We supply and hire out lifting equipment to glaziers, who still set heavy panes with a crane and six people. We want a walk-behind, battery-powered vacuum glass lifting robot that two people can use on a building site.

1. Lift 820 kg at its shortest reach. Still lift 450 kg with the glass 1.2 m, and 80 kg with it 2.8 m, beyond the machine's foremost point at floor level.
2. Raise the middle of an 80 kg pane to 4.5 m.
3. Pick up panes that stand or lie flat, and set them upright or overhead. Turn them from portrait to landscape, and shift them 80 mm to each side without moving the machine.
4. Take panes from 1.5 × 1.5 m upwards, including façade units whose faces are stepped by up to 140 mm.
5. Pass a site opening 1.0 m wide and 2.1 m high with the glass-holding part taken off.
6. Weigh no more than 1,600 kg, for site hoists. Anything taken off to lighten it must weigh under 15 kg a piece.
7. Drive at 4 km/h empty, and climb a 10% ramp. Carry 400 kg over level ground at a crawl.
8. Work for six hours on a charge, lifting or driving for eight minutes in each hour. Recharge overnight from a 230 V socket.
9. Meet EN 13155. One failure in the vacuum must not drop the pane, and loss of vacuum or power must sound a warning.
10. Stand outdoors in rain, dust and mud.
11. We expect to sell 60 a year. Cost to build: €38,000 at most.
12. The maker is a steel fabricator with a small fitting crew and no foundry or moulding shop. Tooling for the whole machine may cost €15,000.

The designer's answer:

**What 820 kg does to a narrow machine**

The payload weighs 8.04 kN. Tipping governs the layout, so I fix the wheels and the reach first. Distances ahead are from the front axle.

1. **Fold-down front wheels.** With the boom level and closed, the glass is 1,104 mm ahead, so 820 kg pulls 8.9 kN·m over the front axle. Two support wheels on an arm, pinned down 567 mm ahead, cut this to 4.3 kN·m. A fixed longer wheelbase would do the same, but would always keep the machine that far from the wall. The arm folds up for travel, and the load limiter then allows 450 kg.

2. **Weight at the tail, in plates.** At one stage out, 550 kg pulls 8.0 kN·m over the support wheels. Thirty-six 12 mm steel plates, 380 kg in all and 1.88 m behind those wheels, give back 7.0 kN·m. One cast block would need a pattern and a hoist. A laser-cut plate weighs 10.6 kg and slides on two pegs by hand.

3. **Legs for a load swung aside.** Two hand-set legs put their rollers 807 mm from the centre line. I estimate 6.5 kN on a roller. The leg is solid 50 mm bar, at about 145 MPa at its lock-pin hole (2.3 kN·m / 15,600 mm³).

**Reaching out and up**

4. **A telescopic boom.** A vertical mast gives height but not the 2.8 m outward. The boom pivots 1,147 mm up and lifts from −20° to +60°.

5. **Three stages of 950 mm.** The brief's reach needs 2,406 mm of travel. Two stages of 1,203 mm would make the closed boom 253 mm longer, and 820 kg would then pull 6.4 kN·m over the support wheels instead of 4.3. The outer boom is welded from plate and the inner three are stock tube. The innermost, 100 × 80 × 8, sees about 150 MPa from the payload (8.04 kN × 1.22 m / 65,000 mm³).

6. **Laminate slides.** At one stage out the heel and mouth pads are about 250 mm apart, and 550 kg presses 50 kN on the heel pad and 56 kN on the mouth pad. The pads wrap the tube's corners to load its webs. If two 10 mm bands, 110 mm long, carry it all, that is 25 MPa. I estimate that the weight of head and stages adds half as much again. Phenolic laminate slides under 50.

7. **Lift.** Two 70 mm cylinders straddle the boom and push 88.5 kN each at 230 bar. They give 46.6 kN·m at the bottom, 51.7 level and 33.3 at the top. The load chart asks for about 30 by estimate with the boom level, and about 0.6 of that at the top (one stage out, the glass is then 1.99 m ahead of the pivot instead of 3.41), so they run well below full pressure. Their common 40 mm pin, in 42CrMo4, bends at 394 MPa between the boom's cheeks (88.5 kN × 28 mm / 6,283 mm³).

8. **Telescope cylinders outside the boom.** They can be changed without drawing the stages. They pull 33.9 kN on the first stage and 17.6 kN on the others.

**Turning the glass**

9. **Tilt through a linkage.** A 90 mm cylinder, two rockers and two links turn the head from 108° below the boom's line to 42° above it.

| Head movement | Payload asks | Drive gives |
|---|---|---|
| Tilt, boom at 60°, pane upright | 6.9 kN·m | 12.8 kN·m |
| Tilt, boom at 60°, head folded right down | 4.7 kN·m | 7.1 kN·m |
| Swing, pane 621 mm from the axis | 5.0 kN·m | 6.1 kN·m |
| Side shift, on a full slope | 8.0 kN | 21.5 kN |
| Rotation | 1.5 kN·m at 186 mm off centre | 1.5 kN·m |

Swing is a bought vane actuator with its own bearings. Rotation is a self-locking worm drive. Counterbalance valves hold the other movements.

10. **One pair of oil hoses for four head movements.** Separate pairs would put eight 12 mm hoses into an energy chain 48 × 28 mm inside. Even in two layers they would fill its width and leave no room for the vacuum tubes. A selector block on the gooseneck shares one pair. It also saves valves and hose, which the cost limit wants. The price is one head movement at a time.

**Holding on**

11. **Eight 320 mm cups on two circuits.** Each cup is rated 2,250 N at a safety factor of 2, so four carry 9.0 kN when a flat pane hangs from them, more than the payload. On an upright one, friction of 0.5 leaves 4.5 kN, which is too little (point 9 of the check). Neighbouring cups hang on different circuits, each with its own pump, tank and vacuum switch. A 9 V cell powers the sounder, so it also warns when the main supply fails.

12. **An adjustable frame.** Cup stems pin in 10 mm steps over 160 mm, for stepped faces. The stem's holes are 20 mm apart, and with one lock-pin hole in the sleeve a face midway between two steps would be 10 mm off, where the cup lip gives only 7. A second hole in the sleeve, 50 mm ahead of the first, halves the steps. With the uprights pinned right out, the 60 × 60 × 5 crossbeam bends at 144 MPa at its first lock-pin hole (4.0 kN × 510 mm / 14,200 mm³). With the stems out too, the pane also twists it, and I estimate 260 MPa. EN 13155 wants twice the load borne without lasting bend (520 MPa), so this tube is of steel with a yield of 700.

**Driving and power**

13. **Front drive, hand steering.** A bought 24 V transaxle drives the front wheels. A close pair of rear wheels turns on one kingpin under the tiller. Hand steering and hand-pinned supports save cylinders and valves. The ramp needs 1.91 kN (1,500 kg, the heavier estimate with the added cups called for below, × 9.81 × 0.13, with 3% rolling drag), and the drive peaks at 2.45 kN. It holds only 0.82 kN steadily, and the controller allows more than 80 A for no longer than a minute, so the ramp must be short.

14. **Battery.** The stated duty takes about 2.5 kWh: 110 A at 25.6 V for 48 minutes, plus some 40 W standing. Two 12 V lead batteries of 120 Ah, the largest that the tub has room for, would give only about 60% of their 2.9 kWh at that current, or 1.7 kWh. Two lithium iron phosphate ones of 12.8 V and 120 Ah give nearly all of their 3.1 kWh. They are 41 kg lighter, and 27 kg of the counterweight makes up for that (at 1.88 m behind the support wheels, for 41 kg at 1.25 m). They can't be charged below 0 °C, so in frost the machine must be charged indoors.

**Making 60 a year**

- Chassis, boom and head plates: laser-cut S355, welded. The 30 and 40 mm pin holes in welded forks are reamed in line after welding, so distortion doesn't misalign them.
- Stages, frame tubes and stems: stock tube, sawn and drilled in jigs.
- Pins and guide bars: 42CrMo4, ground and hard chromed, half of them in bought PTFE-lined bushes.
- Kingpin and its bearing housing: turned; the bearing seats are ground in line.
- Slide pads: milled laminate above and below, with shims in the boom mouths to take up wear; turned nylon at the sides.
- Hood: 6 mm ASA, vacuum formed over one tool with 3° of draft. An injection mould this size would use up the tooling money.
- Bought: cylinders, valves, actuators, transaxle, wheels, cups, chains and electrics, except the control board, which has a layout of its own.

**Assembly and service**

1. Weld and coat the structures; press in the bushes.
2. Pin in the lift cylinders. Drop the transaxle into its slots from above and cap it; add steering, wheels, legs and support arm.
3. Fit batteries, power pack and tanks, then the shelf with its valves and electrics, which also holds the batteries down. Try the hood on, and slide on the counterweight plates before the boom goes on.
4. Nest the boom stages with their pads and cylinders; pin the boom to mast and lift cylinders.
5. Add linkage, head and cup frame.
6. Lay the lines: steel pipe along the boom where nothing flexes, hose elsewhere, clamped at both ends of each chain. Fill, bleed and test; screw the hood down.

Four screws free the hood. The kingpin is greased through the tail plate.

**Check against the brief**

The model that follows doesn't have the added cups that point 9 calls for, and it can't be released without them.

1. Load and reach: the chart gives 820 kg closed, 550 kg at 1.34 m and 100 kg at 3.24 m. I estimate tipping at no less than 1.36 times the chart; to be tested.
2. Height: met, 5.1 m.
3. Pane positions: met, with the head turning from 128° below level (20 + 108) to 102° above (60 + 42) and a side shift of 100 mm each way. A pane lying flat on the floor must clear the support wheels, so a 1.5 m one is picked up with the boom about 1.2 m out, and not at the full 820 kg. The chart still lacks the load for flat panes.
4. Pane size: met, the cups cover 1.31 × 1.36 m. Stepped faces: met by calculation; to be tested. The range is 160 mm in steps of 10, so a face midway between two steps is 5 mm off, and the cup lip gives 7.
5. Opening: met, 880 mm wide and 1.85 m high with the cup frame off and the boom level.
6. Mass: estimated at 1,260 kg, but the assemblies add up to about 1,430 kg; to be weighed. The cups called for in point 9 add some 70 kg, which makes about 1,500 of the 1,600 allowed. Should it weigh more, plates come off for the hoist, up to 380 kg of them. Plates: met, 10.6 kg.
7. Driving: 4 km/h is met by calculation (it does 5), and so is the ramp if it takes no more than a minute. Carrying 400 kg is within the 450 kg limit, at 0.3 m/s.
8. Six hours: met by calculation; to be tested. The duty takes 2.5 of the 3.1 kWh (25.6 V × 120 Ah). The charger gives 15 A, so a full charge takes about eight hours.
9. EN 13155: missed; to be tested once changed. With friction of 0.5 on an upright pane, eight cups hold 2.2 times the payload, but one circuit alone only 1.1 times. Wet glass is worse. Each circuit must hold twice the payload by itself, which takes eight cups, sixteen in all (2 × 8.04 kN / 0.5 / 4.5 kN = 7.1). The added eight need two more uprights, some 70 kg in all, and must come off for panes up to 400 kg, or they would use up the far reach. How those uprights fit and lock on the crossbeam and come off in pieces under 15 kg, what it then bears, and tipping and swing with them have still to be worked out, and wet friction measured to set the load for wet glass.
10. Weather: to be tested.
11. Cost and tooling: not costed; material, bought parts, shop hours, jigs and the hood's tool must be priced before release. The selector block, hand-set supports, plate weights and formed hood serve both limits.

Known weak spots:

- With the stems fully out, swinging 820 kg uphill asks 6.3 kN·m, above the actuator's rating. Such loads need the stems in. Even then the head's own weight comes on top of the table's 5.0 kN·m; it has still to be added, and the limiter must cut the load if the sum passes 6.1.
- With 820 kg swung aside, the third stage reaches an estimated 345 MPa beside a weld, close to yield; it needs strain gauges. The limiter cuts the load for a swung head until the stage keeps the usual 1.5 to yield (237 MPa), so the heaviest panes have to be set straight ahead.
- Above 30° the boom can't close fully, because the chain's loop would meet the tiller. The control must stop it short, from the boom's angle and length; that stop has still to be worked out.
- The support wheels are pinned 15 mm clear of the floor, so the machine nods as it takes a load, by up to 29 mm at the glass with the boom closed (15 mm × 1,104 / 567). The arm needs a screw that takes up the gap, which isn't in the model yet.

design.py (build123d, millimetres) builds the pieces and their assembly, and ends with product, the parts list, where each made piece names the folder of its shop programs. Part 1 of 6:

FILE: design.py
"""Glazing robot. x forward from the front axle, y to the left, z up from the floor."""

import functools
import math

from build123d import *


# ---------------------------------------------------------------- pose
LIFT = 14  # boom above level
TILT = 18.5  # head below the boom's line
SWING = 6  # head to the left
TURN = 2  # right side of the cup frame up
STEER = 20  # tiller to the left
TILLER_LEAN = 29
SUPPORT_UP = 90
STEM_HOLES_OUT = (2, 0, 5, 6, 8, 8, 5, 4)  # the hole at which each stem is pinned: right upright upward, then left

# ---------------------------------------------------------------- stock and fits
THIN, MEDIUM, PLATE, THICK, HEAVY, MASSIVE, SLAB = 6, 8, 10, 12, 15, 20, 25  # plate thicknesses
WELD_PLAY = 0.2  # of a hole round what is welded into it
TUBE_PLAY = 1  # a side, of a window round a rolled tube
PILOT_PLAY, PILOT_L = 0.2, 4  # of a hole round the spigot that locates a drive, and that spigot's length
PIN_D, LIFT_PIN_D, BAR_D = 30, 40, 40  # the boom's pivot and the lift cylinders' pins are of one size
PIN_PLAY = 0.08  # off the pin; its chrome takes up 0.03
END_PLAY = 1  # a pin is this much longer, and a boss this much shorter, than the welded fork that holds it
PIN_THREAD, PIN_TAPPED = 10, 24
WASHER_D, WASHER_T, SUNK = 45, 7, 11.2  # radius of the countersink of ISO 10642 M10
KEEPER_WINGS = (28, 66)
BOSS_D, BUSH_D, BUSH_L = 50, 34, 30  # wrapped bush 30 x 34 x 30 in an H7 bore
BAR_BOSS_D, BAR_BUSH_D, BAR_BUSH_L = 60, 44, 40  # wrapped bush 40 x 44 x 40
CLEAR = {3: 3.2, 6: 6.6, 8: 9, 10: 11, 12: 13.5, 16: 17.5, 20: 21}  # clearance holes
PITCH = {3: 0.5, 6: 1, 8: 1.25, 10: 1.5, 12: 1.75, 16: 2, 20: 2.5}
HINGE_HOLE, CUP_HOLE, STRUT_HOLE, LINCH_HOLE = 16.2, 12.2, 8.2, 6.5  # round bolts and pins that serve as pivots or keepers
STEM_LOCK_HOLE, LOCK_HOLE, ARM_LOCK_HOLE = 8.2, 12.5, 20.2  # pins of 8, 12 and 20 that go in by hand
G14, G14_PITCH = 13.16, 1.337  # ISO 228 G1/4
PROBE_D, PROBE_PITCH, PROBE_L, PROBE_GAP, LEAD_HOLE = 12, 1, 30, 2, 12  # inductive switches M12 x 1, their gap, and holes for their leads
PROBE_REACH, PROBE_PAD, PROBE_WINDOW = 17, (44, 28), 26  # from nut to face, so that the face stands free of the steel that holds it

# ---------------------------------------------------------------- wheels
FRONT_TYRE, FRONT_TRACK = (440, 180), 350  # diameter and width; middle of the tyre
REAR_TYRE, REAR_TRACK = (420, 160), 125
SUPPORT_TYRE, SUPPORT_TRACK = (286, 100), 195
RIM_R, SMALL_RIM_R = 101, 52  # bead seats of 8 and 4 inch
AXLE_Z, REAR_AXLE_Z = FRONT_TYRE[0] / 2, REAR_TYRE[0] / 2
HUB_FACE, HUB_PILOT, WHEEL_PCD, DISC_T = 360, 58, 100, 5
REAR_HUB, REAR_JOURNAL = 90, 30
SUPPORT_HUB, SUPPORT_JOURNAL, SUPPORT_AXLE_D, SUPPORT_SHOULDER = 80, 30, 45, 37
AXLE_D, AXLE_WASHER_T = 35, 3
AXLE_PAD, AXLE_PAD_W, AXLE_PAD_PLAY, AXLE_PAD_R = 64, 30, 0.4, 8  # square pads on the transaxle's tubes
HORN_HALF, HORN_TOP, AXLE_BOLT = 74, 262, (50, 222)  # the forks that they are clamped in

# ---------------------------------------------------------------- chassis
TUB_LOW, TUB_TOP, TUB_HALF = 135, 286, 245
TUB_REAR, TUB_FRONT = -972, 135
FLOOR_TOP, TUB_INSIDE = TUB_LOW + PLATE, TUB_HALF - PLATE
CROSS_X, CROSS_HALF, BULKHEAD_X = -1012, 205, -868  # rear faces
QUARTER_END, QUARTER_RISE = -1160, 38
DECK_REAR, DECK_FRONT, DECK_TOP, DECK_HALF, DECK_LOW = -1666, -1072, 598, 118, 450
ARCH_X, ARCH_R = -1410, 220
KINGPIN_X, KINGPIN_PLATE_Z = -1490, 470
PIVOT = (-1357, 1147)
MAST_LEAN, MAST_DEPTH, MAST_HALF, MAST_FOOT = 18, 108, 55, 312
MAST_FRONT, MAST_KNEE, MAST_HEAD = -1158, 978, 42  # front edge at the deck; height of the kink in its back; radius at the pivot
LIFT_FOOT, LIFT_Y, LIFT_EYE = (-924, 190), 105, 40
SHOULDER_Y, TAIL_T = 149, 5
WEIGHTS, WEIGHT_T, WEIGHT_REAR, WEIGHT_FRONT, WEIGHT_LOW = 18, 12, -1658, -1070, 291
PEGS, PEG_Z, PEG_D, PEG_END = (-1537, -1299), 549, 25, 368
PACKERS, PACKER, LINCH_STEP = 2, (28, 50, 4), 9  # washers and a second cross hole take up the tolerance of the stack
STACK_END = DECK_HALF + WEIGHTS * WEIGHT_T
LINCH_Y = STACK_END + PACKERS * PACKER[2] + 5.4
BUFFER_AT, LEG_LEAD_AT = (-788, 266), (-234, 222)
TYPE_PLATE, TYPE_PLATE_AT = (110, 50, 2), (112, 212)  # on the right quarter plate
GUARD_LINE = [(-208, 383), (-153, 437), (-49, 477), (56, 477), (118, 465)]  # mudguard
GUARD_T, GUARD_BEND, GUARD_OUT, WEB_T = 2.5, 20, 425, 3
GUARD_SCREWS = [(-90, 262), (100, 262)]

# ---------------------------------------------------------------- hood
HOOD_SHEET, HOOD_WALL, HOOD_DRAFT = 6, 4.5, 3  # the sheet thins as it is drawn
HOOD_BASE, HOOD_REAR, HOOD_HALF = 288, -1046, 244.5
HOOD_CORNER, HOOD_FACET = -945, 25  # where the flanks turn in, and by what angle
HOOD_STEP, HOOD_EDGE, HOOD_CREASE = 5, 28, 9
HOOD_CROWN = [(-1150, 596), (-700, 572), (-330, 531), (-10, 440), (104, 320)]
HOOD_BANDS = [(2, 330, 0, 134), (1, 419, 4.2, 116)]  # steps proud of the flank, height at the corner, fall in degrees, nose
HOOD_PANELS = [(-1090, -745, 162, 110, 5), (-705, -15, 150, 100, 5), (-330, -70, 85, 80, 9)]  # rear, front, half width, corner, height
CHEVRONS, CHEVRON, CHEVRON_RISE, CHEVRON_R = (-245, -185, -125), (36, 56), 2, 18  # tips; sweep and half width
NOTCH_FRONT, NOTCH_HALF, NOTCH_R = -912, 150, 15
SWITCH_AT, SWITCH_HOLE, SWITCH_PLATE_Y, SWITCH_FEET = (-992, 385), 66, -153, 36
HOOD_SCREWS, HOOD_SCREW_Z, HOOD_HOLE = (-781, -250), 305, 8

# ---------------------------------------------------------------- under the hood
BATTERY = (177, 410, 225)
BATTERY_X = [BULKHEAD_X + THICK + 0.5 + BATTERY[0] / 2 + k * (BATTERY[0] + 0.5) for k in (0, 1)]
POLE = (55, 165)
POST_D = 16
POSTS = [(x, s * y) for x, y in (*[(x, (BATTERY[1] + 1 + POST_D) / 2) for x in BATTERY_X], (-328, 212)) for s in (-1, 1)]
STRIP, STRIP_Y = (340, 30, 3.5), 92  # foam, 5 thick before the shelf squeezes it
POST_L = BATTERY[2] + STRIP[2]
SHELF_Z, SHELF_REAR, SHELF_FRONT, SHELF_HALF = FLOOR_TOP + POST_L, -855, -310, 226
PACK_X, PACK_FEET, HOSE_SLOT_X, HOSE_SLOT, TRIM_T = -408, (64, 18), -438, (260, 30), 1.5
FILLER_AT, FILLER_H, FILLER_HOLE = (-25, -172), 290, 48  # on the power pack; its neck rises through the shelf
EARTH_AT, TERMINAL_T = (-440, 195), 2
TANKS, TANK_D, TANK_H, TANK_FEET = [(-235, -25), (-235, 135)], 120, 280, 70
FOOT_T = 5  # flanges of the units that M6 x 12 screws hold
SHELF_UNITS = {  # middle, and half the distance of the two screws across the machine
    "valve bank": [(-800, 0, 140)], "traction controller": [(-675, 45, 72)], "contactor": [(-705, -85, 36)], "fuse": [(-640, -85, 36)],
    "charger": [(-515, 95, 100)], "vacuum valve": [(-555, -110, 60), (-480, -110, 60)], "vacuum pump": [(-375, -102, 88), (-375, 102, 88)]}
SHELF_WINDOWS = {"valve bank": 46, "traction controller": 80, "charger": 70, "vacuum pump": 40}  # widths; air reaches these units from below

# ---------------------------------------------------------------- on the mast
BOX_AT, BOX_SIZE, BOX_WALL = (-1290, 810), (240, 154, 92), 2
BOX_SCREWS, SOUNDER_AT, SOUNDER_THREAD, SOUNDER_PITCH = [(20, 45), (25, -45)], (45, 50), 20, 1.5
BOARD_SIZE, BOARD_T, BOARD_UP = (200, 110), 1.6, 14
BOARD_HOLES = [(sx * (BOARD_SIZE[0] / 2 - 6), sy * (BOARD_SIZE[1] / 2 - 6)) for sx in (-1, 0, 1) for sy in (-1, 1)]
BOARD_PLUGS = {"24 V in": (-80, -46), "stop chain": (-60, -46), "drives": (-27, -46), "vacuum": (29, -46), "alarm": (72, -46), "CAN": (-25, 46), "supports": (48, 46)}  # no two have the same number of poles
RECEIVER_AT, RECEIVER_FEET = (-1262, 735), 62
STOP_AT, STOP_SCREWS = (-1258, 844), [(-48, -16), (-48, 16)]
BEACON_AT = (-1112, 86)
INLET_AT, INLET_CUT, INLET_SCREWS, INLET_T = (65, 540), (27.5, 32), 20, 3  # IEC 60320 C14 in the tail plate

# ---------------------------------------------------------------- steering
KINGPIN_D, KINGPIN_HEAD, KINGPIN_LOW, KINGPIN_TOP, KINGPIN_TAPPED = 40, 64, 175, 686, 28
CONE_OD, CONE_T, CUP_T, CUP_PRESS = 68, 19, 14.5, 0.04  # taper roller bearing 32008
CARTRIDGE_D, CARTRIDGE_TOP, CARTRIDGE_FLANGE, CARTRIDGE_PCD, SEAT_DEPTH = 85, 610, 136, 112, 32
CARTRIDGE_LOW = KINGPIN_PLATE_Z - THICK
COLLAR_Z, UPPER_CONE_Z = CARTRIDGE_LOW + SEAT_DEPTH - CONE_T, CARTRIDGE_TOP - SEAT_DEPTH + CONE_T
SEAL_D, SEAL_T, CONE_SHIM = 52, 8, (40.1, 50, 0.5)  # shaft seals 52 x 68 x 8 and shim ring DIN 988
CONE_SPACER, CONE_SPACER_L = (40.3, 48.3), UPPER_CONE_Z - COLLAR_Z - 2 * CONE_T - CONE_SHIM[2]  # tube 48.3 x 4
KINGPIN_NIPPLE_Z, GUN_HOLE = 535, 25
BLOCK, BLOCK_R, BLOCK_LOW, BLOCK_TOP, BLOCK_PLAY = 90, 4, 622, 690, 0.04
KEY, KEY_Z, KEY_SEAT, KEYWAY = (12, 8, 45), 654, 5, 3.3  # DIN 6885 A 12 x 8 x 45
CAP_D, CAP_H, CAP_FLOOR, CAP_BORE = 56, 46, 16, 26
STEER_LOCK, TONGUE_W, TONGUE_Z, STEER_PEG_R, STEER_PEG_D = 75, 26, 439, 82, 22
STEER_PEG_ANGLE = STEER_LOCK + math.degrees(math.asin((TONGUE_W + STEER_PEG_D) / 2 / STEER_PEG_R))
TILLER_AT, TILLER_W, TILLER_L, TILLER_TAIL, TILLER_DROP = (-226, 715), 50, 505, 40, 45
FORK_HALF, BRACKET_TOP = TILLER_W / 2 + 0.5, 746
ROD_D = 16  # stop rods
STRUT_FOOT, STRUT_TOP, STRUT_EYE = (-337, 669), (-58, 280), 10  # on the bracket; on the tiller
SPACER_L, SPACER_D, SPACER_NECK = (TILLER_W - STRUT_EYE) / 2 - 0.25, 16, 12
LUG_BOLTS = (-18, 30)  # along the tiller from the strut's eye
HOLDER_X, HOLDER_L, HOLDER_T = -132, 140, 3
HOLDER_LINE = [(-88, 72), (-80, HOLDER_T / 2), (80, HOLDER_T / 2), (88, 72)]
HEAD_SCREW_U = TILLER_L - 25

# ---------------------------------------------------------------- stabilisers and support arm
LEG_AT, LEG_LEAN, LEG_W, LEG_L, LEG_TAIL = (-305, 305, 204), 17, 50, 440, 30  # out, its roller is as far down as the tyres sag under the empty machine
LEG_LOCK, LEG_GAP, LEG_POST_D = 62, 52, 16
LEG_POSTS = [(-LEG_LOCK, (LEG_W + LEG_POST_D) / 2), ((LEG_W + LEG_POST_D) / 2, -LEG_LOCK)]
LEG_WEB_X, LEG_WEB_OUT, LEG_PROBE = 44, 72, 42  # the web that closes the fork, and the switch in it that sees the leg against its stop
LEG_PIN_D, LEG_OUT = 12, LEG_GAP / 2 + PLATE
ROLLER_D, ROLLER_L, ROLLER_AXLE_D, ROLLER_SEAM = 85, 95, 32, 2
QUADRANT_AT, NOSE_R, NOSE_LOW, NOSE_Y = (205, 185), 162, 128, (37, 106)
NOSE_AT = (240, 170)  # the support arm's pin
ARM_W, ARM_L, ARM_TAIL = 60, 327, 50
SUPPORT_GAP = 15  # under its wheels when it is pinned down: 5 for the sag of the front tyres, the rest for wear and the floor. A load closes it
SUPPORT_DOWN = math.degrees(math.asin((SUPPORT_TYRE[0] / 2 + SUPPORT_GAP - NOSE_AT[1]) / ARM_L))
ARM_SWING = SUPPORT_UP - SUPPORT_DOWN
ARM_LOCK, ARM_LOCK_D, ARM_STOP_D = 100, 20, 20
ARM_PROBE, NOSE_LEAD_Z, NOSE_TAB = (60, -15), 250, 50  # on the lowered arm; way of the switches' leads; tabs of the webs
NOSE_SPAN = 2 * NOSE_Y[1] + THICK

# ---------------------------------------------------------------- boom: x along it from the pivot
BOOM_Z, STROKE = 180, 950
HEEL = -208  # rear end of the three stages
BOOMS = [(142, 166, 8, -215, 1110), (120, 140, 5, HEEL, 1215), (100, 120, 5, HEEL, 1320), (80, 100, 8, HEEL, 1400)]  # width, height, wall, rear, front
BOOM_WEB, BOOM_LAP, BOOM_R = 6, 2, [4, 10, 10, 12]  # the outer boom is welded from four plates, whose corners the beads round; the others are stock tube
COLLAR_T, COLLAR_L, COLLAR_PLAY, YOKE_T = [4, 6, 6], 85, 0.5, MASSIVE
COLLAR_X = [BOOMS[0][4] - COLLAR_L / 2, BOOMS[1][4] - YOKE_T - COLLAR_L / 2, BOOMS[2][4] - YOKE_T - COLLAR_L / 2]
PAD_D, PAD_T, SHIM_T, PAD_BACK, PAD_RISE = 60, 4.2, 0.5, 2, 8  # pads are cut to suit the tubes as measured; shims in the mouths take up wear
PAD_PEG_D, PAD_PEG_SHANK, PAD_PEG_L, PAD_PEG_UP, PAD_PEG_HOLE = 16, 13, 5, 3.8, 16.2
PAD_PEGS = [(-w / 4, w / 4) for w, *_ in BOOMS]  # across the saddles of each stage
SADDLE_L, SADDLE_END = {1: 110, 2: 140, 3: 160}, {1: 40, 2: 60, 3: 60}  # by stage: length, and from the pegs to the nearer end
SADDLE_PEG = {k: SADDLE_L[k] / 2 - SADDLE_END[k] for k in SADDLE_L}  # from its middle
HEEL_X = {k: HEEL + PAD_BACK + SADDLE_L[k] / 2 for k in SADDLE_L}
SADDLE_R, SADDLE_PLAY, SADDLE_LEG = 10, 0.4, 3.2
SADDLE_CHAMFER = SADDLE_PLAY + SADDLE_LEG
SIDE_SCREWS, SIDE_SCREW_D, SIDE_SCREW_L, SIDE_PLAY = [(30,), (-24, 24), (-24, 24)], 20, 30, 0.2  # in each collar; they are set against the stage inside
MOUTH_PAD_D, MOUTH_PAD_HOLE, MOUTH_PLAY = 56, 20.5, 0.4  # round the outer collar's screws, whose tips stay behind its face
MOUTH_PAD_T, SIDE_TIPS = (BOOMS[0][0] - BOOMS[1][0]) / 2 - BOOM_WEB - MOUTH_PLAY, (2 * MOUTH_PLAY, SIDE_PLAY, SIDE_PLAY)
GREASE_X = [x + STROKE for x in HEEL_X.values()]  # over each heel when its stage is out
LIFT_PIN = (292, 20)
CHEEK_SPAN, CHEEK_RING_D = BOOMS[0][0] + 2 * THICK, 76
RAMS = [(-122, 135, 90), (-109, 270, 45), (0, 322, 0)]  # telescope cylinders: y, z, and roll; each barrel has 10 of room all round
RAM_BORES, RAM_WALL, RAM_ROD, RAM_L, RAM_NOSE = (50, 40, 40), 4, 25, 1210, 36
RAM_R, RAM_BOLTS, RAM_PIPE = ([bore / 2 + RAM_WALL + out for bore in RAM_BORES] for out in (0, 13, 18))
RAM_SEAT, SEAT_R, TOP_PORTS = 1, 10, 45  # the flanges' seats are faced square to the boom after welding
RAM_SEATS = [(bolts + 16, r + 6) for bolts, r in zip(RAM_BOLTS, RAM_R)]  # half their length, and how far they reach toward the boom
FLANGE_X = [front - YOKE_T + RAM_SEAT for *_, front in BOOMS[:3]]
ROD_HOLE, ROD_SLEEVE_D, ROD_NECK_D, ROD_SLEEVE_BORE, ROD_SLEEVE_T, ROD_FLOAT, ROD_THREAD = 29, 40, 26, 20.5, 5, 0.2, 58  # a rod's end floats 1.5 each way in its yoke
ROD_MIDDLE = BOOMS[1][4] - YOKE_T / 2 - FLANGE_X[0]  # from a flange to the middle of the next yoke
ROD_SLEEVE_L = (YOKE_T + ROD_FLOAT) / 2 + ROD_SLEEVE_T
ROD_SHOULDER = ROD_MIDDLE - ROD_SLEEVE_L
FIN_X, FIN_L, FIN_T, FIN_BEND, FIN_CORNER = 543, 310, PLATE, 16, 55  # five-hole plate: the crane eye, for twice the machine's weight in any hole
FIN_LINE, FIN_HOLES, FIN_HOLE_D, FIN_PITCH = [(-57, BOOM_Z + BOOMS[0][1] / 2), (-57, 362), (-33, 404), (-33, 500)], 5, 34, 52
CHAIN_Y, CHAIN_W, CHAIN_H, CHAIN_R, CHAIN_PITCH = 115, 60, 32, 77, 48
TRAY_Z, TRAY_T, TRAY_LIP, TRAY_REAR, TRAY_FRONT = 233, 3, 28, -245, 965
TRAY_LINE = [(y, TRAY_Z + TRAY_T / 2 + up) for y, ups in (((BOOMS[0][0] + TRAY_T) / 2, (-TRAY_LIP, 0)), (152, (0, TRAY_LIP))) for up in ups]
CHAIN_ARM_Z, CHAIN_ARM, CHAIN_ARM_REAR, STUD_D = 335, (60, 20, 3), 75, 14
NECK_SHELF_Z, NECK_SHELF_X = 490, 850
CHAINS = [((900, TRAY_Z + TRAY_T + CHAIN_H / 2), -320, (120, CHAIN_ARM_Z + (CHAIN_ARM[1] + CHAIN_H) / 2)),
          ((1100, CHAIN_ARM_Z + (CHAIN_ARM[1] + CHAIN_H) / 2), 505, (NECK_SHELF_X, NECK_SHELF_Z + CHAIN_H / 2))]  # fixed end, middle of the loop, moving end
HOSE_D, TUBE_D, LEAD_D, FITTING = 12, 8, 6, (16, 30)  # the lines to the head: thermoplastic hose 1/4 inch for 350 bar, which bends to 50, or steel pipe 12 x 1.5; vacuum; CAN
HOSE_LANES, TUBE_LANES, LEAD_LANE = [(-21, 0), (21, 0)], [(8.5, -5), (8.5, 5)], (-8.5, 0)  # their places in a clamp, across and up
CLAMP_L, CLAMP_STEP = 26, 45  # a clamp's length, and how far beyond a chain's screw it relieves the lines
TRAY_BEND, ARM_BEND, BAR_T = 42, 56, MEDIUM  # middle radius of the pipes' turns into the chains
TRAY_CLAMPS, ARM_CLAMPS, NECK_CLAMP = (-130, 200, 530, 860), (440, 780, 1120), (1200, 455)
TRAY_RUN_Z, ARM_RUN = CHAINS[0][0][1] - 2 * TRAY_BEND, (CHAIN_Y + 2 * ARM_BEND, CHAIN_ARM_Z + (BAR_T + CHAIN_H) / 2)
CANISTER_AT, CANISTER_D, HANGER_X, HANGER, HANGER_FEET = (340, 10), 76, 565, (120, 40, 6), 47
VALVE_PAD_X, VALVE_PAD, VALVE_SCREWS, VALVE_GRIP = 50 - RAM_L, 38, 30, 24  # under the first barrel: from its flange, and from its axis
SENSOR_AT, SENSOR_FEET = (-185, 232), 20
REEL_X, REEL_W, WIRE_Z, WIRE_END = 370, 100, 78, 1345  # length sensor between the cheeks; its wire is 910 to 3760 out
REEL_FEET = [(s * (REEL_W / 2 + 12), s * 30) for s in (-1, 1)]

# ---------------------------------------------------------------- gooseneck and tilt linkage, in the boom's coordinates
NECK_SPAN = BOOMS[3][0] + 2 * (THICK + MASSIVE)
RAM_PIN, TILT_FOOT, ROCKER_AT, TILT_AT = (1388, RAMS[2][1]), (877, 460), (1434, 162), (1600, 164)
THROAT_R = 60  # where the neck rises from the tongue that carries the head
TORQUE_TUBE_AT, TORQUE_TUBE_VENT = (BOOMS[3][4] + BOOMS[3][0] / 2, 178), 6  # across the third boom's end, round the rockers' boss
ROCKER_ANGLE, ROCKER_MID, ROCKER_L, ROCKER_W, LINK_W = 63.5, 290, 356, 68, 60
CRANK = (119, 70)  # the links' pin on the head carrier
MAST_BOSS, NARROW_BOSS, LINK_BOSS = BOOMS[0][0] - END_PLAY, NECK_SPAN - 2 * MASSIVE - END_PLAY, NECK_SPAN + 3
WIDE_BOSS = LINK_BOSS + END_PLAY + 2 * HEAVY
ROCKER_SPAN = WIDE_BOSS + END_PLAY + 2 * MASSIVE
BLOCK_AT, BLOCK_SCREWS = (1099, 588), 40  # head valve block

# ---------------------------------------------------------------- head: x ahead of the tilt pin, then of the swing axis
CARRIER_FRONT, CARRIER_SPAN, CARRIER_SENSOR_Z, SWING_X = 156, 96, -45, 240
CARRIER_FACE = CRANK[0]  # its front; it stands under the links' boss
ACTUATOR_D, ACTUATOR_Z, ACTUATOR_FLANGE, ACTUATOR_PCD = 180, (-71, 88), 120, 96
DRUM_Z, SWING_ROOM = (ACTUATOR_Z[0] + 8, ACTUATOR_Z[1] - 8), 3  # the swing drive's case between its two necks, and the room round it
VANE_BORE, VANE_HUB, VANE_W, FLANGE_T, FLANGE_TAPPED = 160, 60, 40, 22, 18  # its vane fills the 115 between its flanges
SWING_SHIM, DOWEL, ENCODER_L = 2, (12, 35), 40
FORK_Z = (ACTUATOR_Z[0], ACTUATOR_Z[1] + SWING_SHIM)  # the fork is welded wide, and shimmed down to the drive
ACTUATOR_FEET, FOOT_DOWELS = ([(y, z) for y in across for z in (-78, 94)] for across in ((-72, 72), (0,)))
BACK_X, BACK_T, BACK_HALF, BACK_H = 112, SLAB, 232, 224
BACK_WINDOW = (340, 72, 20)  # saves weight
HOSE_GUIDE_H, HOSE_GUIDE_LEAN = 152, 10
BAR_X, BAR_Z, SHIFT, SHIFT_BOLTS, SHIFT_SHIM = 186, 88, 100, 40, 1
SHIFT_X = 190
END_SCREWS = [(225, -30), (225, 30)]
CARRIAGE_HALF, CARRIAGE_X, GUIDE_BOSS = 107, 231, 220
SLEW_Z, SLEW_D, SLEW_FACE, SLEW_PCD = 25, 232, 336, 208
SLEW_FEET = [(y, z) for y in (-80, 80) for z in (-105, 105)]
SLEW_PILOT, HUB_SPIGOT = 120, 30

# ---------------------------------------------------------------- cup frame
BEAM_X, BEAM_L, BEAM_W, BEAM_WALL, BEAM_R = 437, 1640, 60, 5, 8
UPRIGHT_Y, UPRIGHT_L, UPRIGHT_WALL = 430, 1230, 4
SLEEVE_WALL, SLEEVE_PLAY, BEAM_SLEEVE_L, UPRIGHT_SLEEVE_L = 4, 1, 150, 96
SLEEVE_W = BEAM_W + 2 * (SLEEVE_WALL + SLEEVE_PLAY)
HUB_TUBE, HUB_SLOT = (150, 100, 6, 12), BEAM_W + 1  # width, height, wall and corner; the slot that the crossbeam is welded into
STEM_W, STEM_WALL, STEM_R, STEM_L, STEM_NOSE, STEM_STOP = 50, 3, 6, 300, 22, 24
STEM_SLEEVE_W, STEM_SLEEVE_L = STEM_W + 2 * (SLEEVE_WALL + SLEEVE_PLAY), 80
UPRIGHT_X = BEAM_X + (SLEEVE_W + BEAM_W) / 2
CUP_ROWS = [(-518, -1), (-190, 1), (190, 1), (518, -1)]  # height, and inside or outside the upright
CUP_D, CUP_FACE, CUP_BACK, EAR_R, EAR_T, CUP_PORT = 320, 54, 24, 24, 6, 98
CLEVIS = STEM_W + 1  # between a cup's ears
CUP_ROCK = math.degrees(math.asin(CUP_BACK / math.hypot(STEM_NOSE, STEM_W / 2)) - math.atan2(STEM_NOSE, STEM_W / 2))  # until its back meets the stem's end
SPRING_D, SPRING_WIRE, SPRING_COILS, SPRING_FREE, SPRING_L, SPRING_AT = 16, 2, 6, 42, 34, (13, 48)
SPRING_SEAT = CUP_BACK - EAR_T - SPRING_L
STEM_IN = UPRIGHT_X + STEM_SLEEVE_L / 2 + EAR_R  # cup hinge ahead of the swing axis
STEM_LOCK, STEM_LOCK_PITCH, STEM_LOCKS = (-25, 12), 20, 9  # lock pin beside the lever, and its holes in the stem
STEM_LOCK_AHEAD, STEM_LOCKS_AHEAD = 2.5 * STEM_LOCK_PITCH, 2  # to the sleeve's second hole, which halves the steps; the holes that it adds to the stem
STEM_STEPS = [STEM_IN + 1 + k * STEM_LOCK_PITCH for k in range(STEM_LOCKS)]
STEM_OUT = [STEM_STEPS[k] for k in STEM_HOLES_OUT]
END_STOP, STOP_BOLT = 28, 12  # stop bolts, from the ends of beam and uprights; their thread
LEVER_STUD, LEVER_BOSS_D, LEVER_BOSS_L = 25, 22, 12
BEAM_LOCK, BEAM_LOCK_PITCH, BEAM_LOCKS = -30, 80, 3  # lock pin inboard of the lever; its holes in the crossbeam, and how many to each side of the middle one
MANIFOLD_Z, MANIFOLD_FEET, COUPLERS, GAUGE_AT = 60, 68, (-45, -15, 15, 45), (27, 0, 15)

S355, S235, SHAFT_STEEL, SHIM_SHEET = "structural steel S355", "mild steel S235", "alloy steel 42CrMo4", "galvanised steel DX51D"
S700 = "high-strength steel S700MC"
LAMINATE = "phenolic laminate"  # PF CC 201, cotton cloth in resin: it slides under 50 MPa, crushes at 300 and takes up little water
GREEN, BLACK, ZINC, GREY = "#17a64c paint", "#1b1c1f paint", "zinc steel", "#7d838c paint"
PIECES = {}


# ================================================================ helpers
def title(make):
    return make.__name__[5:].replace("_thread_lock", ", thread lock").replace("_", " ").capitalize()


def made(material, finish):
    """Lists the piece as made in the shop."""
    def enter(make):
        PIECES[title(make)] = {"folder": make.__name__[5:], "material": material, "finish": finish}
        return functools.cache(make)
    return enter


def bought(name, material=None, finish=None, grams=None, threads=None):
    """Lists the piece as bought."""
    def enter(make):
        words = {"bought": name, "material": material, "finish": finish, "grams": grams, "threads": threads}
        PIECES[title(make)] = {k: v for k, v in words.items() if v}
        return functools.cache(make)
    return enter


def thread(d, start, end, male=False, pitch=None):
    return {"male": male, "d": d, "pitch": pitch or PITCH.get(d, G14_PITCH), "from": list(start), "to": list(end)}


def polar(r, angle, about=(0, 0)):
    return about[0] + r * math.cos(math.radians(angle)), about[1] + r * math.sin(math.radians(angle))


def turned(point, angle, about=(0, 0)):
    return polar(point[1], angle + 90, polar(point[0], angle, about))


def circle_of(pcd, count, start=0):
    return [polar(pcd / 2, start + 360 * k / count) for k in range(count)]


def heading(a, b):
    return math.degrees(math.atan2(b[1] - a[1], b[0] - a[0]))


def both_sides(half):
    """The corners of one half, then their mirror images in the x axis."""
    return [*half, *[(c[0], -c[1], *c[2:]) for c in reversed(half)]]


def outline(corners):
    """The face within corners (x, y), or (x, y, radius) where one is rounded."""
    ends, edges = [], []
    for k, corner in enumerate(corners):
        before, here, after = (Vector(*c[:2]) for c in (corners[k - 1], corner, corners[(k + 1) % len(corners)]))
        if len(corner) == 2:
            ends.append((here, None, here))
            continue
        back, on = (before - here).normalized(), (after - here).normalized()
        half = math.radians(back.get_angle(on)) / 2
        leg = corner[2] / math.tan(half)
        ends.append((here + back * leg, here + (back + on).normalized() * corner[2] * (1 / math.sin(half) - 1), here + on * leg))
    for (start, middle, end), following in zip(ends, ends[1:] + ends[:1]):
        if middle is not None:
            edges.append(Edge.make_three_point_arc(start, middle, end))
        if (following[0] - end).length > 1e-6:
            edges.append(Edge.make_line(end, following[0]))
    face = Face(Wire(edges))
    return face if face.normal_at().Z > 0 else -face


def folded(line, t, r):
    """The section of a sheet of thickness t, bent with inside radius r along a middle line."""
    ways = [heading(a, b) for a, b in zip(line, line[1:])]
    sides = []
    for s in (1, -1):
        corners = [polar(s * t / 2, ways[0] + 90, line[0])]
        for point, before, after in zip(line[1:], ways, ways[1:]):
            bend = (after - before + 180) % 360 - 180
            corners.append((*polar(s * t / 2 / math.cos(math.radians(bend / 2)), before + bend / 2 + 90, point), r if s * bend > 0 else r + t))
        sides.append([*corners, polar(s * t / 2, ways[-1] + 90, line[-1])])
    return outline(sides[0] + sides[1][::-1])


def holes(d, *places):
    """Through holes along z, or along each location's own z."""
    with Locations(*places):
        Hole(d / 2)


def pockets(d, depth, *places):
    """Flat-bottomed holes down each location's z."""
    with Locations(*places):
        Cylinder(d / 2, depth, align=(Align.CENTER, Align.CENTER, Align.MAX), mode=Mode.SUBTRACT)


def block(x, y, z, mode=Mode.ADD):
    """A box between pairs of limits."""
    with Locations((sum(x) / 2, sum(y) / 2, sum(z) / 2)):
        Box(abs(x[1] - x[0]), abs(y[1] - y[0]), abs(z[1] - z[0]), mode=mode)


def rod(d, start, end, mode=Mode.ADD):
    """A cylinder from point to point."""
    way = Vector(end) - Vector(start)
    add(Solid.make_cylinder(d / 2, way.length, Plane(start, z_dir=way)), mode=mode)


def turn(corners, mode=Mode.ADD):
    """A section (r, z) revolved about z."""
    revolve(Plane.XZ * outline(corners), Axis.Z, mode=mode)


def turn_x(corners, mode=Mode.ADD):
    """A section (x, r) revolved about x."""
    revolve(outline(corners), Axis.X, mode=mode)


def box_tube(w, h, wall, r, start, end):
    """Rectangular tube along x, w wide in y and h high in z."""
    with BuildSketch(Plane.YZ.offset(start)) as section:
        RectangleRounded(w, h, r)
        RectangleRounded(w - 2 * wall, h - 2 * wall, r - wall, mode=Mode.SUBTRACT)
    extrude(section.sketch, amount=end - start)


def facing(point, way, x=None):
    return Location(Plane(point, x_dir=x, z_dir=way))


def level(z, x=0, y=0):
    """A plate that lies flat, with its middle at z."""
    return Pos(x, y, z)


def lengthwise(y, x=0, z=0):
    """A plate that stands along the machine: its x and y are the machine's x and z."""
    return Pos(x, y, z) * Rot(90, 0, 0)


def crosswise(x, y=0, z=0):
    """A plate that stands across the machine: its x and y are the machine's y and z."""
    return facing((x, y, z), (1, 0, 0), (0, 1, 0))


def link_at(point, angle, y=0):
    """A frame at (x, z) whose x rises by angle."""
    return Pos(point[0], y, point[1]) * Rot(0, -angle, 0)


def mast_edge(z, back=0):
    """The point at height z that lies so far behind the mast's front."""
    return MAST_FRONT - (z - DECK_TOP) * math.tan(math.radians(MAST_LEAN)) - back / math.cos(math.radians(MAST_LEAN)), z


# ================================================================ places worked out from the sizes
SIDES = (-1, 1)  # right, left
LIFT_TOP = turned(LIFT_PIN, LIFT, PIVOT)
LIFT_L = math.dist(LIFT_FOOT, LIFT_TOP)
LINK_TOP, ROCKER_TOP = polar(ROCKER_MID, ROCKER_ANGLE, ROCKER_AT), polar(ROCKER_L, ROCKER_ANGLE, ROCKER_AT)
LINK_END = turned(CRANK, -TILT, TILT_AT)
LINK_L, TILT_L = math.dist(LINK_TOP, LINK_END), math.dist(TILT_FOOT, ROCKER_TOP)
STRUT_END = turned(STRUT_TOP, TILLER_LEAN, TILLER_AT)
TILLER_STOPS = [turned((-(TILLER_W + ROD_D) / 2, -28), TILLER_LEAN, TILLER_AT), turned((-(TILLER_W + ROD_D) / 2, 55), TILLER_LEAN + TILLER_DROP, TILLER_AT)]
ARM_STOP = polar((ARM_W + ARM_STOP_D) / 2 / math.cos(math.radians(ARM_SWING / 2)), SUPPORT_UP + 90 - ARM_SWING / 2, NOSE_AT)
LOCK_DOWN, ARM_PROBE_AT, NOSE_LEAD_Y = polar(ARM_LOCK, SUPPORT_DOWN, NOSE_AT), turned(ARM_PROBE, SUPPORT_DOWN, NOSE_AT), sum(NOSE_Y) / 2
PROBE_TAB_Z = LOCK_DOWN[1] + ARM_LOCK_D / 2 + PROBE_GAP + PROBE_REACH  # its top
NOSE_BOX, NOSE_WEB_Z = (HORN_HALF + THIN, TUB_FRONT - THICK), (FLOOR_TOP + TUB_TOP - THIN) / 2
QUARTER_START = (TUB_REAR, TUB_HALF - THIN)
QUARTER_L, QUARTER_ANGLE = math.dist(QUARTER_START, (QUARTER_END, DECK_HALF)), heading(QUARTER_START, (QUARTER_END, DECK_HALF))
WHEEL_BOLTS = circle_of(WHEEL_PCD, 4, 80)
STEER_PEGS = [polar(STEER_PEG_R, s * STEER_PEG_ANGLE, (KINGPIN_X, 0)) for s in SIDES]
CARTRIDGE_SCREWS = circle_of(CARTRIDGE_PCD, 4, 45)
UNIT_SCREWS = [(x, y + s * feet) for units in SHELF_UNITS.values() for x, y, feet in units for s in SIDES]
FLOOR_SCREWS = [(PACK_X + s * PACK_FEET[0], t * PACK_FEET[1]) for s in SIDES for t in SIDES]
TANK_SCREWS = [(x, y + s * TANK_FEET) for x, y in TANKS for s in SIDES]
RIGHT_MAST_SCREWS = [(BOX_AT[0] + x, BOX_AT[1] + z) for x, z in BOX_SCREWS]
LEFT_MAST_SCREWS = [(RECEIVER_AT[0], RECEIVER_AT[1] + s * RECEIVER_FEET) for s in SIDES] + [(STOP_AT[0] + x, STOP_AT[1] + z) for x, z in STOP_SCREWS]
RAM_SCREWS = [[polar(s * bolts, roll, (y, z)) for s in SIDES] for (y, z, roll), bolts in zip(RAMS, RAM_BOLTS)]
HOOD_SCREW_Y = HOOD_HALF - (HOOD_SCREW_Z - HOOD_BASE) * math.tan(math.radians(HOOD_DRAFT))
HOOD_HOLES = [Pos(x, s * HOOD_SCREW_Y, HOOD_SCREW_Z) * Rot(0, 0, 90 + 90 * s) * Rot(90 - HOOD_DRAFT, 0, 0) for x in HOOD_SCREWS for s in SIDES]
SWITCH_MOUTH = facing((SWITCH_AT[0], -HOOD_HALF + 30, SWITCH_AT[1]), (*polar(1, -90 - HOOD_FACET), 0))


def above_and_below(h, x, *across):
    """Places on the top and on the bottom of a tube at x, each looking outward."""
    return [facing((x, y, s * h / 2), (0, 0, s), (1, 0, 0)) for s in (1, -1) for y in across]


def beside(w, x, *heights):
    """Places on its right and on its left."""
    return [facing((x, s * w / 2, z), (0, s, 0), (1, 0, 0)) for s in SIDES for z in heights]


def heel_pegs(k):
    """Where the pads at the heel of stage k are pegged: twice each saddle, once each side pad."""
    (w, h, *_), x = BOOMS[k], HEEL_X[k] - SADDLE_PEG[k]
    return above_and_below(h, x, *PAD_PEGS[k]) + beside(w, x, PAD_RISE)


# ================================================================ chassis
@made(S355, GREEN)
def make_floor():
    with BuildPart() as floor:
        extrude(outline(both_sides([(TUB_FRONT - THICK, TUB_INSIDE), (TUB_REAR + 4, TUB_INSIDE), (CROSS_X, CROSS_HALF)])), THIN / 2, both=True)
        holes(6, *FLOOR_SCREWS, *TANK_SCREWS)  # power pack and vacuum tanks
        holes(20, (-940, 0), (50, 0))  # drains
    return floor.part


@made(S355, GREEN)
def make_flank():
    slot = AXLE_PAD / 2  # the transaxle drops in from above
    with BuildPart() as flank:
        extrude(outline([(TUB_REAR, TUB_LOW), (TUB_FRONT, TUB_LOW), (TUB_FRONT, TUB_TOP), (slot, TUB_TOP, 5), (slot, AXLE_Z - slot, slot), (-slot, AXLE_Z - slot, slot),
                         (-slot, TUB_TOP, 5), (TUB_REAR, TUB_TOP)]), PLATE / 2, both=True)
        holes(WASHER_D + 2, LIFT_FOOT)  # way to the lift cylinder's pin
        holes(8, *GUARD_SCREWS)
        holes(6, BUFFER_AT)
        holes(LEAD_HOLE, LEG_LEAD_AT)
    return flank.part


@made(S355, GREEN)
def make_axle_horn():  # carries the flank past its slot; the weld along its top is dressed flush for the cap
    slot, low = AXLE_PAD / 2, AXLE_Z - AXLE_PAD / 2
    with BuildPart() as horn:
        extrude(outline([(-HORN_HALF, FLOOR_TOP), (HORN_HALF, FLOOR_TOP), (HORN_HALF, HORN_TOP), (slot, HORN_TOP, 2), (slot, low, AXLE_PAD_R), (-slot, low, AXLE_PAD_R), (-slot, HORN_TOP, 2),
                         (-HORN_HALF, HORN_TOP)]), SLAB / 2, both=True)
        pockets(12, 30, *[facing((s * AXLE_BOLT[0], HORN_TOP, AXLE_BOLT[1] - TUB_INSIDE + SLAB / 2), (0, 1, 0)) for s in SIDES])
    return horn.part


@made(S355, ZINC)
def make_axle_cap():  # rests the chassis on the axle's pad, and its tongue closes the slot
    tongue, end, low = (AXLE_PAD - AXLE_PAD_PLAY) / 2, HORN_HALF - 4, AXLE_Z + AXLE_PAD / 2
    with BuildPart() as cap:
        extrude(outline([(-tongue, low, 2), (tongue, low, 2), (tongue, HORN_TOP), (end, HORN_TOP), (end, TUB_TOP, 5), (-end, TUB_TOP, 5), (-end, HORN_TOP), (-tongue, HORN_TOP)]), SLAB / 2, both=True)
        holes(CLEAR[12], *[facing((s * AXLE_BOLT[0], TUB_TOP, 0), (0, 1, 0)) for s in SIDES])
    return cap.part


@bought("rubber buffer 30 x 12 with a steel washer, screw hole M6", "rubber", "black rubber", 12)
def make_flank_buffer():
    with BuildPart() as buffer:
        turn([(CLEAR[6] / 2, 0), (15, 0), (13, 12, 3), (6.5, 12), (6.5, FOOT_T), (CLEAR[6] / 2, FOOT_T)])
    return buffer.part


@made(S355, GREEN)
def make_quarter_plate():
    with BuildPart() as plate:
        extrude(outline([(0, TUB_LOW), (QUARTER_L, TUB_LOW + QUARTER_RISE), (QUARTER_L, TUB_TOP), (0, TUB_TOP)]), THIN / 2, both=True)
    return plate.part


@made(S235, GREEN)
def make_type_plate():
    with BuildPart() as plate:
        with BuildSketch():
            RectangleRounded(*TYPE_PLATE[:2], 3)
        extrude(amount=TYPE_PLATE[2])
    return plate.part


@made(S355, GREEN)
def make_nose_plate():
    with BuildPart() as plate:
        block((-TUB_INSIDE, TUB_INSIDE), (TUB_LOW, TUB_TOP), (-THICK / 2, THICK / 2))
        holes(LEAD_HOLE, (NOSE_LEAD_Y, NOSE_LEAD_Z))
    return plate.part


@made(S355, GREEN)
def make_nose_web():  # one behind each quadrant; with top and back they make a box that twists the supports' moment out to the flanks
    (rear, front), h, tab, clip = NOSE_BOX, NOSE_WEB_Z - FLOOR_TOP, NOSE_TAB / 2, 8
    with BuildPart() as web:
        extrude(outline(both_sides([(front, h - clip), (front - clip, h), (rear, h), (rear, tab), (HORN_HALF, tab)])), THIN / 2, both=True)
    return web.part


@made(S355, GREEN)
def make_nose_top():
    with BuildPart() as plate:
        block((HORN_HALF + THIN / 2, NOSE_BOX[1]), (-TUB_INSIDE, TUB_INSIDE), (-THIN / 2, THIN / 2))
    return plate.part


@made(S355, GREEN)
def make_nose_back():  # the webs' tabs are welded in its slots
    with BuildPart() as plate:
        block((-TUB_INSIDE, TUB_INSIDE), (FLOOR_TOP, TUB_TOP - THIN), (-THIN / 2, THIN / 2))
        with Locations(*[(s * y, NOSE_WEB_Z) for s in SIDES for y in NOSE_Y]):
            Box(THIN + 2 * WELD_PLAY, NOSE_TAB + 2 * WELD_PLAY, THIN, mode=Mode.SUBTRACT)
        holes(LEAD_HOLE, (NOSE_LEAD_Y, NOSE_LEAD_Z))
    return plate.part


@made(S355, GREEN)
def make_bulkhead():
    with BuildPart() as plate:
        Box(2 * TUB_INSIDE, TUB_TOP - FLOOR_TOP, THICK)
    return plate.part


@made(S355, GREEN)
def make_cross_member():  # in line with the stabilisers' hinges, it takes their moment across the tub
    with BuildPart() as plate:
        extrude(outline([(s * y, z) for s in SIDES for y, z in ((TUB_INSIDE - 8, FLOOR_TOP), (TUB_INSIDE, FLOOR_TOP + 8), (TUB_INSIDE, TUB_TOP))[::s]]), MEDIUM / 2, both=True)
        holes(60, *[(y, FLOOR_TOP + 52) for y in (-100, 0, 100)])
    return plate.part


@made(S355, GREEN)
def make_cross_plate():
    with BuildPart() as plate:
        extrude(outline([(s * y, z) for s in SIDES for y, z in ((CROSS_HALF, FLOOR_TOP), (CROSS_HALF, TUB_TOP - PLATE), (DECK_HALF, TUB_TOP - PLATE), (DECK_HALF, TUB_TOP))[::-s]]), THICK / 2, both=True)
    return plate.part


@made(S355, GREEN)
def make_shoulder_plate():  # leads the pull of a rail into its flank
    with BuildPart() as plate:
        extrude(outline([(QUARTER_END, DECK_HALF), (CROSS_X + THICK, DECK_HALF), (CROSS_X + THICK, SHOULDER_Y), (BULKHEAD_X, SHOULDER_Y), (BULKHEAD_X, TUB_INSIDE),
                         (TUB_REAR - (QUARTER_START[1] - TUB_INSIDE) / math.tan(math.radians(QUARTER_ANGLE)), TUB_INSIDE)]), PLATE / 2, both=True)
    return plate.part


@made(S355, GREEN)
def make_lift_lug():
    with BuildPart() as lug:
        block((CROSS_X + THICK, BULKHEAD_X), (FLOOR_TOP, LIFT_FOOT[1] + 38), (-THICK / 2, THICK / 2))
        holes(LIFT_PIN_D, LIFT_FOOT)
    return lug.part


def wheel_arch(thickness):
    """Cuts the room of the steered wheels."""
    extrude(outline([(DECK_REAR - 10, 0), (ARCH_X + ARCH_R, 0), (ARCH_X + ARCH_R, DECK_LOW, ARCH_R), (DECK_REAR - 10, DECK_LOW)]), thickness, both=True, mode=Mode.SUBTRACT)


@made(S355, GREEN)
def make_rail():
    top = DECK_TOP - MEDIUM
    with BuildPart() as rail:
        extrude(outline([(DECK_REAR, top), (DECK_REAR, 250), (QUARTER_END - 10, 250), (QUARTER_END - 10, TUB_LOW + QUARTER_RISE, 10), (CROSS_X, TUB_LOW), (CROSS_X, TUB_TOP),
                         (DECK_FRONT, 350, 40), (DECK_FRONT, top)]), THICK / 2, both=True)
        wheel_arch(THICK)
        holes(PEG_D + WELD_PLAY, *[(x, PEG_Z) for x in PEGS])
    return rail.part


@made(S355, GREEN)
def make_deck():
    back = mast_edge(DECK_TOP, MAST_DEPTH)[0] - 0.5
    with BuildPart() as deck:
        extrude(outline(both_sides([(back, MAST_HALF + WELD_PLAY / 2), (DECK_FRONT, MAST_HALF + WELD_PLAY / 2), (DECK_FRONT, DECK_HALF), (DECK_REAR, DECK_HALF)])), MEDIUM / 2, both=True)
        holes(CARTRIDGE_D + 0.6, (KINGPIN_X, 0))
        holes(8, BEACON_AT)
    return deck.part

@made(S355, GREEN)
def make_tail_plate():
    with BuildPart() as plate:
        block((THICK - DECK_HALF, DECK_HALF - THICK), (DECK_LOW, DECK_TOP - MEDIUM), (-TAIL_T / 2, TAIL_T / 2))
        with BuildSketch():
            with Locations(INLET_AT):
                RectangleRounded(*INLET_CUT, 2)
        extrude(amount=TAIL_T, both=True, mode=Mode.SUBTRACT)
        holes(3, *[(INLET_AT[0] + s * INLET_SCREWS, INLET_AT[1]) for s in SIDES])
        holes(GUN_HOLE, (0, KINGPIN_NIPPLE_Z))  # way to the kingpin's grease nipple
    return plate.part


@made(S355, GREEN)
def make_kingpin_plate():
    with BuildPart() as plate:
        block((DECK_REAR + TAIL_T, KINGPIN_X + 110), (THICK - DECK_HALF, DECK_HALF - THICK), (-PLATE / 2, PLATE / 2))
        holes(CARTRIDGE_D + 0.6, (KINGPIN_X, 0))
        holes(10, *[(KINGPIN_X + x, y) for x, y in CARTRIDGE_SCREWS])
        holes(STEER_PEG_D + WELD_PLAY, *STEER_PEGS)
    return plate.part


@made(S235, GREEN)
def make_steering_peg():
    with BuildPart() as peg:
        rod(STEER_PEG_D, (0, 0, 0), (0, 0, KINGPIN_PLATE_Z + PLATE - TONGUE_Z + 7))
    return peg.part


@made(S355, GREEN)
def make_mast_seat():
    with BuildPart() as seat:
        block((mast_edge(MAST_FOOT, MAST_DEPTH)[0] - 14, mast_edge(MAST_FOOT)[0] + 16), (THICK - DECK_HALF, DECK_HALF - THICK), (-HEAVY / 2, HEAVY / 2))
    return seat.part


@made(S355, GREEN)
def make_mast_plate():
    with BuildPart() as plate:
        extrude(outline([mast_edge(MAST_FOOT, MAST_DEPTH), mast_edge(MAST_FOOT), mast_edge(1060), polar(MAST_HEAD, 12, PIVOT), polar(MAST_HEAD, 180, PIVOT),
                         (PIVOT[0] - 30, 1090, 60), mast_edge(MAST_KNEE, MAST_DEPTH)]), PLATE / 2, both=True)
        with Locations(PIVOT):
            Cylinder(MAST_HEAD, PLATE)
        holes(BAR_BOSS_D + WELD_PLAY, PIVOT)
        holes(6, *RIGHT_MAST_SCREWS, *LEFT_MAST_SCREWS)  # both plates are drilled alike
    return plate.part


@made(S355, GREEN)
def make_mast_front():
    with BuildPart() as plate:
        block((0, 780), (PLATE - MAST_HALF, MAST_HALF - PLATE), (-MEDIUM / 2, MEDIUM / 2))
    return plate.part


@made(S355, GREEN)
def make_mast_back():
    with BuildPart() as plate:
        block((0, 695), (PLATE - MAST_HALF, MAST_HALF - PLATE), (-MEDIUM / 2, MEDIUM / 2))
    return plate.part


def boss(length, d=BOSS_D, bore=BUSH_D):
    """A tube that is welded through two plates, then reamed for a bush at each end."""
    r, h = bore / 2, length / 2
    with BuildPart() as part:
        turn([(r + 0.8, -h), (d / 2, -h), (d / 2, h), (r + 0.8, h), (r, h - 0.8), (r, 0.8 - h)])
    return part.part


@made(S355, GREEN)
def make_mast_boss():
    return boss(MAST_BOSS, BAR_BOSS_D, BAR_BUSH_D)


def peg_blank():
    length, r = PEG_END - DECK_HALF + THICK, PEG_D / 2
    with BuildPart() as peg:
        turn([(0, 0), (r, 0), (r, length - 2), (r - 2, length), (0, length)])
    return peg.part


@made("stainless steel 304", "stainless steel")
def make_weight_peg():
    with BuildPart() as peg:
        add(peg_blank())
        holes(LINCH_HOLE, *[facing((0, 0, LINCH_Y - DECK_HALF + THICK + k * LINCH_STEP), way) for k, way in enumerate(((0, 1, 0), (1, 0, 0)))])
    return peg.part


@made(S235, ZINC)
def make_counterweight():
    with BuildPart() as weight:
        extrude(outline([(WEIGHT_REAR, DECK_TOP, 3), (WEIGHT_REAR, WEIGHT_LOW), (WEIGHT_FRONT, WEIGHT_LOW, 3), (WEIGHT_FRONT, DECK_TOP, 3)]), WEIGHT_T / 2, both=True)
        wheel_arch(WEIGHT_T)
        holes(PEG_D + 1, *[(x, PEG_Z - 0.5) for x in PEGS])
        with BuildSketch():
            with Locations((sum(PEGS) / 2, PEG_Z)):
                SlotOverall(116, 28)  # hand hold
        extrude(amount=WEIGHT_T, both=True, mode=Mode.SUBTRACT)
    return weight.part


@bought("ring linch pin 6 mm for a 25 mm peg", "mild steel", ZINC, 24)
def make_linch_pin():
    with BuildPart() as pin:
        turn([(0, -42), (1.5, -42), (3, -38), (3, 0), (5.2, 0), (5.2, 9, 2.5), (0, 9)])
        with Locations(Location((0, 2.5, 23), (80, 0, 0))):
            Torus(18, 1.7)  # its ring, standing open
    return pin.part


@made(S235, GREEN)
def make_shelf_post():
    with BuildPart() as post:
        rod(POST_D, (0, 0, 0), (0, 0, POST_L))
        pockets(8, 16, (0, 0, POST_L))
    return post.part


@made(S355, GREEN)
def make_battery_stop():
    with BuildPart() as stop:
        Box(300, 30, THIN)
    return stop.part


@made(S355, GREEN)
def make_switch_plate():
    x, z = SWITCH_AT
    with BuildPart() as plate:
        extrude(outline([(x - 22, TUB_TOP), (x + 22, TUB_TOP), (x + 22, z + 50, 8), (x - 22, z + 50, 8)]), THIN / 2, both=True)
        holes(6, (x, z - SWITCH_FEET), (x, z + SWITCH_FEET))
    return plate.part


@made(S355, GREEN)
def make_hood_tab():
    with BuildPart() as tab:
        with BuildSketch():
            with Locations((0, 11)):
                Rectangle(40, HOOD_SCREW_Z - TUB_TOP + 10.4, align=(Align.CENTER, Align.MAX))
        extrude(amount=THIN / 2, both=True)
        holes(6, (0, 0))
    return tab.part


@made(S235, ZINC)
def make_shelf():  # it also holds the batteries down
    with BuildPart() as shelf:
        extrude(outline(both_sides([(SHELF_FRONT, SHELF_HALF - 4, 10), (BATTERY_X[1] + 20, SHELF_HALF), (SHELF_REAR, SHELF_HALF, 10)])), THIN / 2, both=True)
        with BuildSketch():
            with Locations(*[(sum(BATTERY_X) / 2, s * POLE[1]) for s in SIDES]):
                RectangleRounded(120, 56, 10)  # battery poles
            with Locations((HOSE_SLOT_X, 0)):
                SlotOverall(*HOSE_SLOT, rotation=90)  # hoses and leads of the power pack
            for unit, width in SHELF_WINDOWS.items():
                for x, y, feet in SHELF_UNITS[unit]:
                    with Locations((x, y)):
                        RectangleRounded(width, 2 * feet - 36, 10)
        extrude(amount=THIN, both=True, mode=Mode.SUBTRACT)
        holes(FILLER_HOLE, (PACK_X + FILLER_AT[0], FILLER_AT[1]))
        holes(CLEAR[8], *POSTS)
        holes(6, *UNIT_SCREWS, EARTH_AT)
    return shelf.part


@bought("flanged push-in cable bush for a 12 mm hole, 12 long", "rubber EPDM", "black rubber", 1)
def make_cable_bush():
    r = LEAD_HOLE / 2 + 0.04
    with BuildPart() as bush:
        turn([(r - 1.3, -12), (r - 0.5, -12), (r, -11), (r, 0), (r + 2, 0), (r + 2, TRIM_T), (r - 1.3, TRIM_T)])
    return bush.part


@bought("edge trim for 6 mm plate, cut to length", "rubber EPDM", "black rubber", 20)
def make_edge_trim():
    length, width = HOSE_SLOT
    with BuildPart() as trim:
        with BuildSketch():
            SlotOverall(length + 8, width + 8, rotation=90)
            SlotOverall(length - 2 * TRIM_T, width - 2 * TRIM_T, rotation=90, mode=Mode.SUBTRACT)
        extrude(amount=THIN / 2 + TRIM_T, both=True)
        with BuildSketch():
            SlotOverall(length + 10, width + 10, rotation=90)
            SlotOverall(length, width, rotation=90, mode=Mode.SUBTRACT)
        extrude(amount=THIN / 2, both=True, mode=Mode.SUBTRACT)
    return trim.part


@bought("self-adhesive EPDM foam tape 30 x 5, 340 long", "foam", "black foam", 8)
def make_battery_strip():
    with BuildPart() as strip:
        Box(*STRIP)
    return strip.part


@made(S235, GREEN)
def make_mudguard():
    with BuildPart() as guard:
        extrude(folded(GUARD_LINE, GUARD_T, GUARD_BEND), (GUARD_OUT - TUB_HALF) / 2, both=True)
    return guard.part


@made(S235, GREEN)
def make_mudguard_web():
    with BuildPart() as web:
        extrude(outline([GUARD_LINE[0], (-115, 244, 10), (-40, 244), (-40, 262, 10), (40, 262, 10), (40, 244), (GUARD_LINE[-1][0], 244, 10), GUARD_LINE[-1],
                         *[(*p, GUARD_BEND + GUARD_T / 2) for p in GUARD_LINE[-2:0:-1]]]), WEB_T / 2, both=True)
        extrude(folded(GUARD_LINE, GUARD_T, GUARD_BEND), WEB_T, both=True, mode=Mode.SUBTRACT)  # seat of the mudguard
        holes(CLEAR[8], *GUARD_SCREWS)
    return web.part


# ---------------------------------------------------------------- hood
def hood_crown(proud):
    """All that lies under the hood's top line, raised by proud."""
    with BuildPart() as crown:
        with BuildSketch(Plane.XZ):
            with BuildLine():
                back = ThreePointArc(*HOOD_CROWN[:3])
                brow = TangentArc(back @ 1, HOOD_CROWN[3], tangent=back % 1)
                nose = TangentArc(brow @ 1, HOOD_CROWN[4], tangent=brow % 1)
                chin = Line(nose @ 1, nose @ 1 + (nose % 1) * 150)
                Polyline(chin @ 1, (HOOD_CROWN[0][0], (chin @ 1).Y), HOOD_CROWN[0])
            make_face()
            if proud:
                offset(amount=proud, kind=Kind.INTERSECTION)
        extrude(amount=400, both=True)
    return crown.part


def hood_flanks(half, inset):
    """The drafted planes of both flanks and of their rear facets."""
    lean = math.tan(math.radians(HOOD_DRAFT))
    return [Plane((HOOD_CORNER, s * half, HOOD_BASE), z_dir=(*polar(1, s * (90 + angle)), lean)).offset(-inset) for s in SIDES for angle in (0, HOOD_FACET)]
